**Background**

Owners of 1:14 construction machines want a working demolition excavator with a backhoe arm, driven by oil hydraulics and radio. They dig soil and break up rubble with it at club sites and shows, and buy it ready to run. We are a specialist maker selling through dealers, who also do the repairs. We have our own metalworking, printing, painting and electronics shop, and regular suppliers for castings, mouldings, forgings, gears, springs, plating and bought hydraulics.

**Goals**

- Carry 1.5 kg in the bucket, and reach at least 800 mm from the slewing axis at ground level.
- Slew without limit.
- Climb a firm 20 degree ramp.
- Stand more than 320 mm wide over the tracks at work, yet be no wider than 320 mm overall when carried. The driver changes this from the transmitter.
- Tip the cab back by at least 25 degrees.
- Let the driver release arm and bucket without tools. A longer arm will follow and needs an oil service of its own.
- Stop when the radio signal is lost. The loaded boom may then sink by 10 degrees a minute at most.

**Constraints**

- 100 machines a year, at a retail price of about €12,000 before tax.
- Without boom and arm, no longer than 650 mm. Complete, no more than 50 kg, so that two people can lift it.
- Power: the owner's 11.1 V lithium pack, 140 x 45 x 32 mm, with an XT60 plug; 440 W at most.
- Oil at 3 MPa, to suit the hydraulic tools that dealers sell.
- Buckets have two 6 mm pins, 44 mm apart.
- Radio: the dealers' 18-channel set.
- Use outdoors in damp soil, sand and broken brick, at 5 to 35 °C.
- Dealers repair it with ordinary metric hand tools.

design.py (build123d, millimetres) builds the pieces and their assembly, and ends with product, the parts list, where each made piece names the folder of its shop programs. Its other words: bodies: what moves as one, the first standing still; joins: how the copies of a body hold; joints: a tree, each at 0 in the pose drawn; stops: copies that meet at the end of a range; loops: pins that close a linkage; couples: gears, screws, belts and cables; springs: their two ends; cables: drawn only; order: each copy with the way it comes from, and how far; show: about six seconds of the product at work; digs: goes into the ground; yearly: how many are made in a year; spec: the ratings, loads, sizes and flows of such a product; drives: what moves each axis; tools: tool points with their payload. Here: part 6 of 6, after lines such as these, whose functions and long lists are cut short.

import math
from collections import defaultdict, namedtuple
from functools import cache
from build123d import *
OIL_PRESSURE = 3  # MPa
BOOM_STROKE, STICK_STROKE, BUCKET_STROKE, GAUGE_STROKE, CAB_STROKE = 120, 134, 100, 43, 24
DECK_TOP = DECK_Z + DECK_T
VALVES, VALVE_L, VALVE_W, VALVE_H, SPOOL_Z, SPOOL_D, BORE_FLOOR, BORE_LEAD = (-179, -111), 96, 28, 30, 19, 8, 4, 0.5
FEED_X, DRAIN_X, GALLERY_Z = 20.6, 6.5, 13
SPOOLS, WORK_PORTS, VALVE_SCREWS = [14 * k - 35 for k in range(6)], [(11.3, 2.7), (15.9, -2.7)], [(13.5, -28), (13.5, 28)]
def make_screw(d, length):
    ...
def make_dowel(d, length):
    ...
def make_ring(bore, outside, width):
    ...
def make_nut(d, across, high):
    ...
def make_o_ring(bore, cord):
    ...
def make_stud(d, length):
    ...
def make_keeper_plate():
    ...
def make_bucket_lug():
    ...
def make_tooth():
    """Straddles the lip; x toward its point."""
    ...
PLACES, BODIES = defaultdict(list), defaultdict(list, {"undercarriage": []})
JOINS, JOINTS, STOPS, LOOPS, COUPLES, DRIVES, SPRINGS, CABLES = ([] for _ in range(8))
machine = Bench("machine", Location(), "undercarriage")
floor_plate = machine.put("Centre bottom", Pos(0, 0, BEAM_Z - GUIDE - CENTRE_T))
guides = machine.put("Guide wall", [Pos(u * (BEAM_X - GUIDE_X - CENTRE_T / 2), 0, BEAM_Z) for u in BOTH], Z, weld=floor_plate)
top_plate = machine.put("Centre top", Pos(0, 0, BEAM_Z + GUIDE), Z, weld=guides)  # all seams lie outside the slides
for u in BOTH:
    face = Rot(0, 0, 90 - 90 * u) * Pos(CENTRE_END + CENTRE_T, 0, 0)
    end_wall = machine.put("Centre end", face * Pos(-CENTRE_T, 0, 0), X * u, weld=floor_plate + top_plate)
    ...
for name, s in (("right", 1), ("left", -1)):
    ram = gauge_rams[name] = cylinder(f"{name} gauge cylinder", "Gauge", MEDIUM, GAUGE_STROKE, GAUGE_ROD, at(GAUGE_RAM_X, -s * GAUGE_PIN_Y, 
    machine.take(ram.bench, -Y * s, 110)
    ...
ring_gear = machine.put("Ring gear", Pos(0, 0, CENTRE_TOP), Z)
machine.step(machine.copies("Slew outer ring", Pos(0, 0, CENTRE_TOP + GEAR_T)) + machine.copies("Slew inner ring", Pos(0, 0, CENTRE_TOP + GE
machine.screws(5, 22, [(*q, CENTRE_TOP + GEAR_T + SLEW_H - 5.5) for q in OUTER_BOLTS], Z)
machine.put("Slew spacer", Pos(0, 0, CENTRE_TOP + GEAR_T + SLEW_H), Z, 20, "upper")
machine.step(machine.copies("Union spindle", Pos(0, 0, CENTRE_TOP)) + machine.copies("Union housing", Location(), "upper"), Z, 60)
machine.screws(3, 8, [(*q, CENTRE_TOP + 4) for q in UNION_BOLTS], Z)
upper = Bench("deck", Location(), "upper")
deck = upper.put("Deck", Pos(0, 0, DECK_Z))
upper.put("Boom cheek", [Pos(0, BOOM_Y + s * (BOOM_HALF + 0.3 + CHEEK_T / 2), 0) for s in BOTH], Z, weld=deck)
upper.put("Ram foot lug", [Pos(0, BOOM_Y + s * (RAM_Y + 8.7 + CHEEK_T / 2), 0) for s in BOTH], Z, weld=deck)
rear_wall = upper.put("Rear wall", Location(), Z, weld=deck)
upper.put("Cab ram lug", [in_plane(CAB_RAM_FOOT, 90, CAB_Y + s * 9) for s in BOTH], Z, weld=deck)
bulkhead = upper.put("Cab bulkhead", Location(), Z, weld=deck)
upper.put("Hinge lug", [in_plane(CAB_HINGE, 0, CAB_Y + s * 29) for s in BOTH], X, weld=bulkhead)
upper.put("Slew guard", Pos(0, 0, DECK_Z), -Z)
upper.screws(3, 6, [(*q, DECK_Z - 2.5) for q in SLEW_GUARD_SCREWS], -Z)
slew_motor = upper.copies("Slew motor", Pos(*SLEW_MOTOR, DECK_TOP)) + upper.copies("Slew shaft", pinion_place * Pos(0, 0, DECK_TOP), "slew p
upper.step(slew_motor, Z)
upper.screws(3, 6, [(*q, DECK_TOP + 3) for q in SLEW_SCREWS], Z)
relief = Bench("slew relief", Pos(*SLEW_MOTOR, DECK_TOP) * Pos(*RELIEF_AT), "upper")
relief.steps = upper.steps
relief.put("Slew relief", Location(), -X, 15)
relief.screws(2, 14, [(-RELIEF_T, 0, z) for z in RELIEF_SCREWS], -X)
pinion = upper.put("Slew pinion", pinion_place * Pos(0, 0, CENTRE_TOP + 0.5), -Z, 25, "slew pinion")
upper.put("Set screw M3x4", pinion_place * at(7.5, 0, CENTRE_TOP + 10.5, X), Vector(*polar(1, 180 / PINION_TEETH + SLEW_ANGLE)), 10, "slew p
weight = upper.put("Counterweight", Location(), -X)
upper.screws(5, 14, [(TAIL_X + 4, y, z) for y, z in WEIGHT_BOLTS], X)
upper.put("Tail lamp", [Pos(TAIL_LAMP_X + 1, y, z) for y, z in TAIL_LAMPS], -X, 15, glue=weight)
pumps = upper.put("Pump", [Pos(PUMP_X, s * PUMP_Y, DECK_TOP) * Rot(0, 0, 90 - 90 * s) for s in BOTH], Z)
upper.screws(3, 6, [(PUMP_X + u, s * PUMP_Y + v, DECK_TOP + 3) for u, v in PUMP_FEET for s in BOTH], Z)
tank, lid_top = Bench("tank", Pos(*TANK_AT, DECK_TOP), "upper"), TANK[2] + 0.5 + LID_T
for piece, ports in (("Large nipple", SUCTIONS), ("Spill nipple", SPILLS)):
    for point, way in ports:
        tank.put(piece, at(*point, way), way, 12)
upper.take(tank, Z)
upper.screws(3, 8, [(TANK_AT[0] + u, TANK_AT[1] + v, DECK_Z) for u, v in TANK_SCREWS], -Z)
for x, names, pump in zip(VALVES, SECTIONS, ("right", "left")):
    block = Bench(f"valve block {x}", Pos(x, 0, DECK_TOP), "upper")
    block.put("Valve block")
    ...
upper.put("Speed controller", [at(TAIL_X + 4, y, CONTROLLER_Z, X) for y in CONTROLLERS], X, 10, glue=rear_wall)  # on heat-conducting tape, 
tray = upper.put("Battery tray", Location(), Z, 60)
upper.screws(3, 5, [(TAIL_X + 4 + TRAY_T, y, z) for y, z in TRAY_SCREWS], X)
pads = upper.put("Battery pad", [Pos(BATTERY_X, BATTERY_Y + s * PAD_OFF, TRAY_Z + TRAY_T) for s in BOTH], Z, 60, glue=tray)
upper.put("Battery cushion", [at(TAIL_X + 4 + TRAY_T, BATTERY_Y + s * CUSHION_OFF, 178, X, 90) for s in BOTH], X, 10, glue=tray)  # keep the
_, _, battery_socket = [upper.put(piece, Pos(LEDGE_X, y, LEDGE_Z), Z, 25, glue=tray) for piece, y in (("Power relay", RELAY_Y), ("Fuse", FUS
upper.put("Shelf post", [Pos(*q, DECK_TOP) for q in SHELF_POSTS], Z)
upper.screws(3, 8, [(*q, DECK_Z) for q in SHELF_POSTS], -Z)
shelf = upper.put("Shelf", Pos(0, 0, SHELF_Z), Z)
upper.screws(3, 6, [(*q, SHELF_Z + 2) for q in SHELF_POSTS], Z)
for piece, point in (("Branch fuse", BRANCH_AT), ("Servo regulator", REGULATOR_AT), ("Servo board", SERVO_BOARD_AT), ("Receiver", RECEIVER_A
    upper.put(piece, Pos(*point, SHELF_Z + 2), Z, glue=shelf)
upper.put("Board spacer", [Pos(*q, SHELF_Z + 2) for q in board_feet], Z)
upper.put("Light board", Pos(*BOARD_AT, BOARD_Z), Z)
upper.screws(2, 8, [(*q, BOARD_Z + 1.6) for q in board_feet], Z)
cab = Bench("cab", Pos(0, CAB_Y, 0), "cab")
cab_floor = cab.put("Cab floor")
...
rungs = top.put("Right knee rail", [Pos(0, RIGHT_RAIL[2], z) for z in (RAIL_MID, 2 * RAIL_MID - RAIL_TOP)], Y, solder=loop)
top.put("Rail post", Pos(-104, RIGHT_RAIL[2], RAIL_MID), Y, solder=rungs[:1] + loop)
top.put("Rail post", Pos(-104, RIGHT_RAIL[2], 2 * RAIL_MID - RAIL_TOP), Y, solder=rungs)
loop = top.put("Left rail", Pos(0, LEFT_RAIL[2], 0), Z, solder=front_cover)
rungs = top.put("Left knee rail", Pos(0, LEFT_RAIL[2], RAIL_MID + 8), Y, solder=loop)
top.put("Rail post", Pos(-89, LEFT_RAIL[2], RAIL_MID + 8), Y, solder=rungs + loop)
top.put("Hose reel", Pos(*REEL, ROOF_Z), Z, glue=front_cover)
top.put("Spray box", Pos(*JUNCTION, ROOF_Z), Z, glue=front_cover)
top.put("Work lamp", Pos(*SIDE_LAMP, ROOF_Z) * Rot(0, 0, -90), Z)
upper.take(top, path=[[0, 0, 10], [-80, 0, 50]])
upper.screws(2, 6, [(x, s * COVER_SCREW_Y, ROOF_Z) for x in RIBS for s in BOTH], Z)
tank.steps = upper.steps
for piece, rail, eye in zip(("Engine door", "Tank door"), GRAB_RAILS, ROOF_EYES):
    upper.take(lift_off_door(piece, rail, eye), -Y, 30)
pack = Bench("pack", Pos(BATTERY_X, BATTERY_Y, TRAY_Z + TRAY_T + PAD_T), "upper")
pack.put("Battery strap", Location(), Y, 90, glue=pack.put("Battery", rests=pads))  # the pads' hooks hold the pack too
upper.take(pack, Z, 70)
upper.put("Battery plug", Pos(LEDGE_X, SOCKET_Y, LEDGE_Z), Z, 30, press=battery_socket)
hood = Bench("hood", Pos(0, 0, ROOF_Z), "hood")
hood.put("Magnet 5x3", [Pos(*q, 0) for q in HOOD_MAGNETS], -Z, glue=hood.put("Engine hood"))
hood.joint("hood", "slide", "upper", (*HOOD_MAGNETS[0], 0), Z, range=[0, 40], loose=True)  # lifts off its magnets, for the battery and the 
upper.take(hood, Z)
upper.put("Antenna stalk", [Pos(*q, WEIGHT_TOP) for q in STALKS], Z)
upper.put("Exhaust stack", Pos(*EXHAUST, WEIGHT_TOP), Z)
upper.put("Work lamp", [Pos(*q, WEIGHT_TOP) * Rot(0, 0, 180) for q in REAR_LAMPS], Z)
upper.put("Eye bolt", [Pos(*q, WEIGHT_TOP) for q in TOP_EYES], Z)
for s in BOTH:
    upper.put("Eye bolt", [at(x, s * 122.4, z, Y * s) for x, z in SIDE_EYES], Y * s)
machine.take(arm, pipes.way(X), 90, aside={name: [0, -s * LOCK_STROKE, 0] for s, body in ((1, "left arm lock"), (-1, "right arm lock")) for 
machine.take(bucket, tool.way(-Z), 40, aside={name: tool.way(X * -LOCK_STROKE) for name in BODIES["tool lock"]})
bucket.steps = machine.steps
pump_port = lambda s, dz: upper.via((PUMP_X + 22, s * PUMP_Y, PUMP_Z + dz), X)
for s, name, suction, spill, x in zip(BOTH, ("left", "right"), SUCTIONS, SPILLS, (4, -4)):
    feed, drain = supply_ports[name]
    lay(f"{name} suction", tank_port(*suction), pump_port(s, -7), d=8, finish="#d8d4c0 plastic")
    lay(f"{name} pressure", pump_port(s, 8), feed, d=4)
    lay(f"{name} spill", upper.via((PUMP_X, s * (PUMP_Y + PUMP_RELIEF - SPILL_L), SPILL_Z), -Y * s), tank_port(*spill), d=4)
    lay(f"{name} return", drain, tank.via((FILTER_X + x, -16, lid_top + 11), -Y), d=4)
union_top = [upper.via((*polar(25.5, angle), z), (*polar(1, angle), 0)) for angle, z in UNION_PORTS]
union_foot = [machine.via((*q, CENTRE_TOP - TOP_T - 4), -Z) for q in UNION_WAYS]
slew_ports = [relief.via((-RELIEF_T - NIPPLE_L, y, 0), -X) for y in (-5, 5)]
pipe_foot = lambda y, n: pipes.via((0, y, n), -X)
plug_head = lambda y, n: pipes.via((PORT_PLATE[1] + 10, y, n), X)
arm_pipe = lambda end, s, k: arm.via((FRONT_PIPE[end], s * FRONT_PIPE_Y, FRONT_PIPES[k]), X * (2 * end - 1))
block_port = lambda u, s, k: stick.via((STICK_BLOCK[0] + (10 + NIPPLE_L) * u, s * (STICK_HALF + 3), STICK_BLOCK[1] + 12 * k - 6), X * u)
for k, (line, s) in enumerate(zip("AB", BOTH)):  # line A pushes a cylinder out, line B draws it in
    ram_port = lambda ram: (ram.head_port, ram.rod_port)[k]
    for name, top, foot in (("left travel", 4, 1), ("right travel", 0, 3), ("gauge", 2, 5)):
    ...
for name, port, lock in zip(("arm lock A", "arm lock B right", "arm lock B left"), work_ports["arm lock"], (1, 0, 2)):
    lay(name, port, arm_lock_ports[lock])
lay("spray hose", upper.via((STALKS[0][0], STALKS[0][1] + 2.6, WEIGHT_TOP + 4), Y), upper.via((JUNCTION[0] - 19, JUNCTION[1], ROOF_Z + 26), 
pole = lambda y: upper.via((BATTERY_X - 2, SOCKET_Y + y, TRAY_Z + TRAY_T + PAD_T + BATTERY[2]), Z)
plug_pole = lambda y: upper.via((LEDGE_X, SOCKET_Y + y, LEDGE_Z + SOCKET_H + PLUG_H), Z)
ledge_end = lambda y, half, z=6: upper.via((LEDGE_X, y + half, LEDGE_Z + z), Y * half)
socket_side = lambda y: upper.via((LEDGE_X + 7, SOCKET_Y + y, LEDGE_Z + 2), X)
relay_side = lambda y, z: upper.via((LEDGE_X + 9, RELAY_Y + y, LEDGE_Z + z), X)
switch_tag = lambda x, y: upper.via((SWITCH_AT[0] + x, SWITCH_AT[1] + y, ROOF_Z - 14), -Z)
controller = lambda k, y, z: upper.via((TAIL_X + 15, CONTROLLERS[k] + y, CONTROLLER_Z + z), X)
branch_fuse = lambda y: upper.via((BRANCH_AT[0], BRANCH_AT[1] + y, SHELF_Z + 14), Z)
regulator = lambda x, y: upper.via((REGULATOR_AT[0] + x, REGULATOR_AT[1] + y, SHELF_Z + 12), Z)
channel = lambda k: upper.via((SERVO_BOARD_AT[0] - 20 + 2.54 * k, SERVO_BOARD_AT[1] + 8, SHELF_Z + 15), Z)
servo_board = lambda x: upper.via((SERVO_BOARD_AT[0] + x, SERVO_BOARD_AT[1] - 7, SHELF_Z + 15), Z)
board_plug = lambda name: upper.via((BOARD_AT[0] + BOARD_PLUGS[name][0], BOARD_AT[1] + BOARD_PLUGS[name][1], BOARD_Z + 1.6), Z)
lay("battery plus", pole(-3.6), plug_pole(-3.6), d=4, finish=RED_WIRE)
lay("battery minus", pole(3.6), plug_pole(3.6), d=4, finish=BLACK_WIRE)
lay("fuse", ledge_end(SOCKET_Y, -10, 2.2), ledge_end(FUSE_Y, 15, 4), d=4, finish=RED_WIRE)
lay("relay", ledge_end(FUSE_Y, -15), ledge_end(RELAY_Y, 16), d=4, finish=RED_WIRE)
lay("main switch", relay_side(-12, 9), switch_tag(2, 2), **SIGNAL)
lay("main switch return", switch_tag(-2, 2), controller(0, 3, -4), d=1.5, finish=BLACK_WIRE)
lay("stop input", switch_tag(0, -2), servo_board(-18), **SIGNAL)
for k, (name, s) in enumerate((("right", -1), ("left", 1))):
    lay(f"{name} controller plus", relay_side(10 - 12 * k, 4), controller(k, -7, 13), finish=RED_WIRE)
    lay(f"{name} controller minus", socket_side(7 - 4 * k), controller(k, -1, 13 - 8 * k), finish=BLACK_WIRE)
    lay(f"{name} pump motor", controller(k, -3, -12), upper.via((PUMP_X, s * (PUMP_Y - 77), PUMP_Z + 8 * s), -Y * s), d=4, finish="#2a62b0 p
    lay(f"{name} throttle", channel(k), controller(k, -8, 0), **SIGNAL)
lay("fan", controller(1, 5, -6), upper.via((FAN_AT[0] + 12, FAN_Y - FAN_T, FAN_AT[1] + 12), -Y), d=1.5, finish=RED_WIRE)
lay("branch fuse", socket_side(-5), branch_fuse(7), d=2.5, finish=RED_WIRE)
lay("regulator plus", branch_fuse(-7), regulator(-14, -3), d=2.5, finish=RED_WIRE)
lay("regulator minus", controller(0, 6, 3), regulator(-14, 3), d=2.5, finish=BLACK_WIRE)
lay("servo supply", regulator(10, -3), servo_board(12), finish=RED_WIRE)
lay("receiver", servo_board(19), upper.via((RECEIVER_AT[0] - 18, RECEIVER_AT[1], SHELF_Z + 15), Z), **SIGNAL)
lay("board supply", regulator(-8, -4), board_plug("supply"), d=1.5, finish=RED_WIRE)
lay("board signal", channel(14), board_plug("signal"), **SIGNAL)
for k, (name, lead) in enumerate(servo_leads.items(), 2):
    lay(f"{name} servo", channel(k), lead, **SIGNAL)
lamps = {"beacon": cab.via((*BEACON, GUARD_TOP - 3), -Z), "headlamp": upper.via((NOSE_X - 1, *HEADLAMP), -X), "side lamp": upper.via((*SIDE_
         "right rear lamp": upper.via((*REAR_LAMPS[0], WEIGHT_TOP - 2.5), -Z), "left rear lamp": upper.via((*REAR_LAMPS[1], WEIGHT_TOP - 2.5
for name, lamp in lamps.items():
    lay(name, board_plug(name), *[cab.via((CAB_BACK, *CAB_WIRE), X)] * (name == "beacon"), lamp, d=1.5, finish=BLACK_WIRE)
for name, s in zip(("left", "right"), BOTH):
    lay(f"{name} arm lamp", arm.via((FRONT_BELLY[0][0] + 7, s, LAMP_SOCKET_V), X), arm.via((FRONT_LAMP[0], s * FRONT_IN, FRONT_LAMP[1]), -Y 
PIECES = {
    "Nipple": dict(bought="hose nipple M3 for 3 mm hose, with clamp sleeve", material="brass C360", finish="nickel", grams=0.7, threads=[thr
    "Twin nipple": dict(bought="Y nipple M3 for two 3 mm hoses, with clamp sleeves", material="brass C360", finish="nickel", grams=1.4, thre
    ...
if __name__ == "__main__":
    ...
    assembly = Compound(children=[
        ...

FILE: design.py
        *[place * make_bucket_lug() for place in PLACES["Bucket lug"]],  # Bucket lug
        *[place * make_keeper_plate() for place in PLACES["Keeper plate"]],  # Keeper plate
        *[place * make_tooth() for place in PLACES["Tooth"]],  # Tooth
        *[place * make_ring(25, 28.8, 7) for place in PLACES["Bearing 6805 inner"]],  # Bearing 6805 inner
        *[place * make_ring(28.9, 37, 7) for place in PLACES["Bearing 6805 outer"]],  # Bearing 6805 outer
        *[place * make_ring(8, 10.6, 5) for place in PLACES["Bearing 688 inner"]],  # Bearing 688 inner
        *[place * make_ring(10.7, 16, 5) for place in PLACES["Bearing 688 outer"]],  # Bearing 688 outer
        *[place * make_ring(23.9, 29, 1.2) for place in PLACES["Circlip 25"]],  # Circlip 25
        *[place * make_dowel(6, 35) for place in PLACES["Dowel 6x35"]],  # Dowel 6x35
        *[place * make_dowel(2, 20) for place in PLACES["Knurled pin 2x20"]],  # Knurled pin 2x20
        *[place * make_dowel(4, 36) for place in PLACES["Knurled pin 4x36"]],  # Knurled pin 4x36
        *[place * make_dowel(6, 35) for place in PLACES["Knurled pin 6x35"]],  # Knurled pin 6x35
        *[place * make_ring(0, 5, 3) for place in PLACES["Magnet 5x3"]],  # Magnet 5x3
        *[place * make_nut(5, 8, 4.7) for place in PLACES["Nut M5"]],  # Nut M5
        *[place * make_o_ring(10, 1) for place in PLACES["O-ring 10x1"]],  # O-ring 10x1
        *[place * make_o_ring(10, 1.5) for place in PLACES["O-ring 10x1.5"]],  # O-ring 10x1.5
        *[place * make_o_ring(12, 1.5) for place in PLACES["O-ring 12x1.5"]],  # O-ring 12x1.5
        *[place * make_o_ring(15, 1.5) for place in PLACES["O-ring 15x1.5"]],  # O-ring 15x1.5
        *[place * make_o_ring(5, 1.5) for place in PLACES["O-ring 5x1.5"]],  # O-ring 5x1.5
        *[place * make_o_ring(6, 1) for place in PLACES["O-ring 6x1"]],  # O-ring 6x1
        *[place * make_o_ring(7, 1.5) for place in PLACES["O-ring 7x1.5"]],  # O-ring 7x1.5
        *[place * make_o_ring(8, 1) for place in PLACES["O-ring 8x1"]],  # O-ring 8x1
        *[place * make_o_ring(8, 1.5) for place in PLACES["O-ring 8x1.5"]],  # O-ring 8x1.5
        *[place * make_stud(6, 6) for place in PLACES["Plug M6x6"]],  # Plug M6x6
        *[place * make_screw(2, 12) for place in PLACES["Screw M2x12"]],  # Screw M2x12
        *[place * make_screw(2, 14) for place in PLACES["Screw M2x14"]],  # Screw M2x14
        *[place * make_screw(2, 4) for place in PLACES["Screw M2x4"]],  # Screw M2x4
        *[place * make_screw(2, 5) for place in PLACES["Screw M2x5"]],  # Screw M2x5
        *[place * make_screw(2, 6) for place in PLACES["Screw M2x6"]],  # Screw M2x6
        *[place * make_screw(2, 8) for place in PLACES["Screw M2x8"]],  # Screw M2x8
        *[place * make_screw(3, 10) for place in PLACES["Screw M3x10"]],  # Screw M3x10
        *[place * make_screw(3, 18) for place in PLACES["Screw M3x18"]],  # Screw M3x18
        *[place * make_screw(3, 5) for place in PLACES["Screw M3x5"]],  # Screw M3x5
        *[place * make_screw(3, 6) for place in PLACES["Screw M3x6"]],  # Screw M3x6
        *[place * make_screw(3, 8) for place in PLACES["Screw M3x8"]],  # Screw M3x8
        *[place * make_screw(5, 14) for place in PLACES["Screw M5x14"]],  # Screw M5x14
        *[place * make_screw(5, 16) for place in PLACES["Screw M5x16"]],  # Screw M5x16
        *[place * make_screw(5, 22) for place in PLACES["Screw M5x22"]],  # Screw M5x22
        *[place * make_stud(2, 3) for place in PLACES["Set screw M2x3"]],  # Set screw M2x3
        *[place * make_stud(3, 4) for place in PLACES["Set screw M3x4"]],  # Set screw M3x4
        *[place * make_stud(5, 60) for place in PLACES["Stud M5x60"]],  # Stud M5x60
    ])

product = {
    "name": "1:14 radio-controlled hydraulic demolition excavator",
    "yearly": 100,
    "pieces": PIECES,
    "bodies": dict(BODIES),
    "joins": JOINS,  # glue on a thread is medium thread locker; the other screws get it too, without a join
    "joints": JOINTS,
    "stops": STOPS,
    "loops": LOOPS,
    "couples": COUPLES,
    "drives": DRIVES,
    "springs": SPRINGS,

    # 11.1 V, 50 A: battery, XT60 plug, fuse, power relay, the two speed controllers (40 A each, 13 A drawn) and the fan (0.1 A), and back to the plug.
    #   Each controller feeds its pump motor by three cores and takes a throttle lead.
    # 11.1 V, 15 A: XT60 plug, branch fuse, regulator (8.6 A at most), on from that to the light board (0.2 A), and back by the right controller's minus.
    #   This rail is live until the pack is unplugged, or until the regulator shuts it off at 9.6 V.
    # 6 V, 20 A: regulator to servo board, which feeds and commands the twelve valve servos (1.2 A each when stalled), gives the throttles and the
    #   light board their signals, and feeds the receiver (0.1 A) by its serial lead.
    # 5 V, 0.1 A on the light board for its controller; its two transistors switch the beacon and the six lamps (20 mA each) from 11.1 V.
    # Stop: one pole of the main switch opens the relay, which cuts both pumps; the other works the servo board's failsafe input, which centres the
    #   spools, and these hold every axis. A lost radio signal does the same. If the supply fails, the board's buffer centres them.
    # Oil, 3 MPa: tank, pump with check valve, valve block, return filter; each relief valve spills into the tank. Travel and gauge pass the rotary
    #   union, the arm's lines the self-sealing couplings. The spools shut in the middle, so the radio mixes each pump's speed from its valves'
    #   openings: it stands while they are shut, and gives a track its 8 cm3/s at a sixth of full speed. The spray hose is a dummy.
    "cables": CABLES,
    "order": machine.steps,
    "tools": [{"on": "Bucket shell-1", "at": tool.point(60, 0, -90), "payload_kg": 1.5}],
    "digs": [name for name in BODIES["bucket"] if name.startswith(("Tooth", "Bucket", "Side", "Wear strip", "Edge strip"))],
    "spec": {
        "grams": 39000, "volts": 11.1, "watts": 440,
        "hot": {"Exhaust stack-1": 20},  # a dummy
        "loads": [{"in": name, "bar": 10 * OIL_PRESSURE} for name in ("Boom barrel-1", "Stick barrel-1", "Bucket barrel-1", "Valve block-2")] + [{"in": "Tank-1", "bar": 0.1}],
        "flows": [{"of": "oil", "bar": 10 * OIL_PRESSURE, "in": [VALVES[1] + FEED_X, VALVE_L / 2 - 9, DECK_TOP + GALLERY_Z],
                   "out": [VALVES[1] + WORK_PORTS[0][0], SPOOLS[3] + WORK_PORTS[0][1], DECK_TOP + VALVE_H - 4], "open": {"stick valve": 45}, "shut": {"stick valve": 0}}],
    },
    "show": [
        {"move": {"right gauge": GAUGE_STROKE, "left gauge": GAUGE_STROKE, "cab": 28}, "seconds": 1},
        {"light": True, "move": {"boom": 47, "stick": 25, "cab": 0}, "seconds": 1.2},
        {"move": {"boom": 40, "stick": 47, "bucket": 60}, "seconds": 0.7},
        {"move": {"boom": 30, "stick": 75, "bucket": 130}, "seconds": 0.7},
        {"move": {"boom": 12, "stick": 50, "bucket": 145, "slew": 100}, "seconds": 1.3},
        {"move": {"stick": 25, "bucket": 5}, "seconds": 0.8},
        {"move": {"boom": 0, "stick": 0, "bucket": 0, "slew": 0}, "seconds": 1},
    ],
}
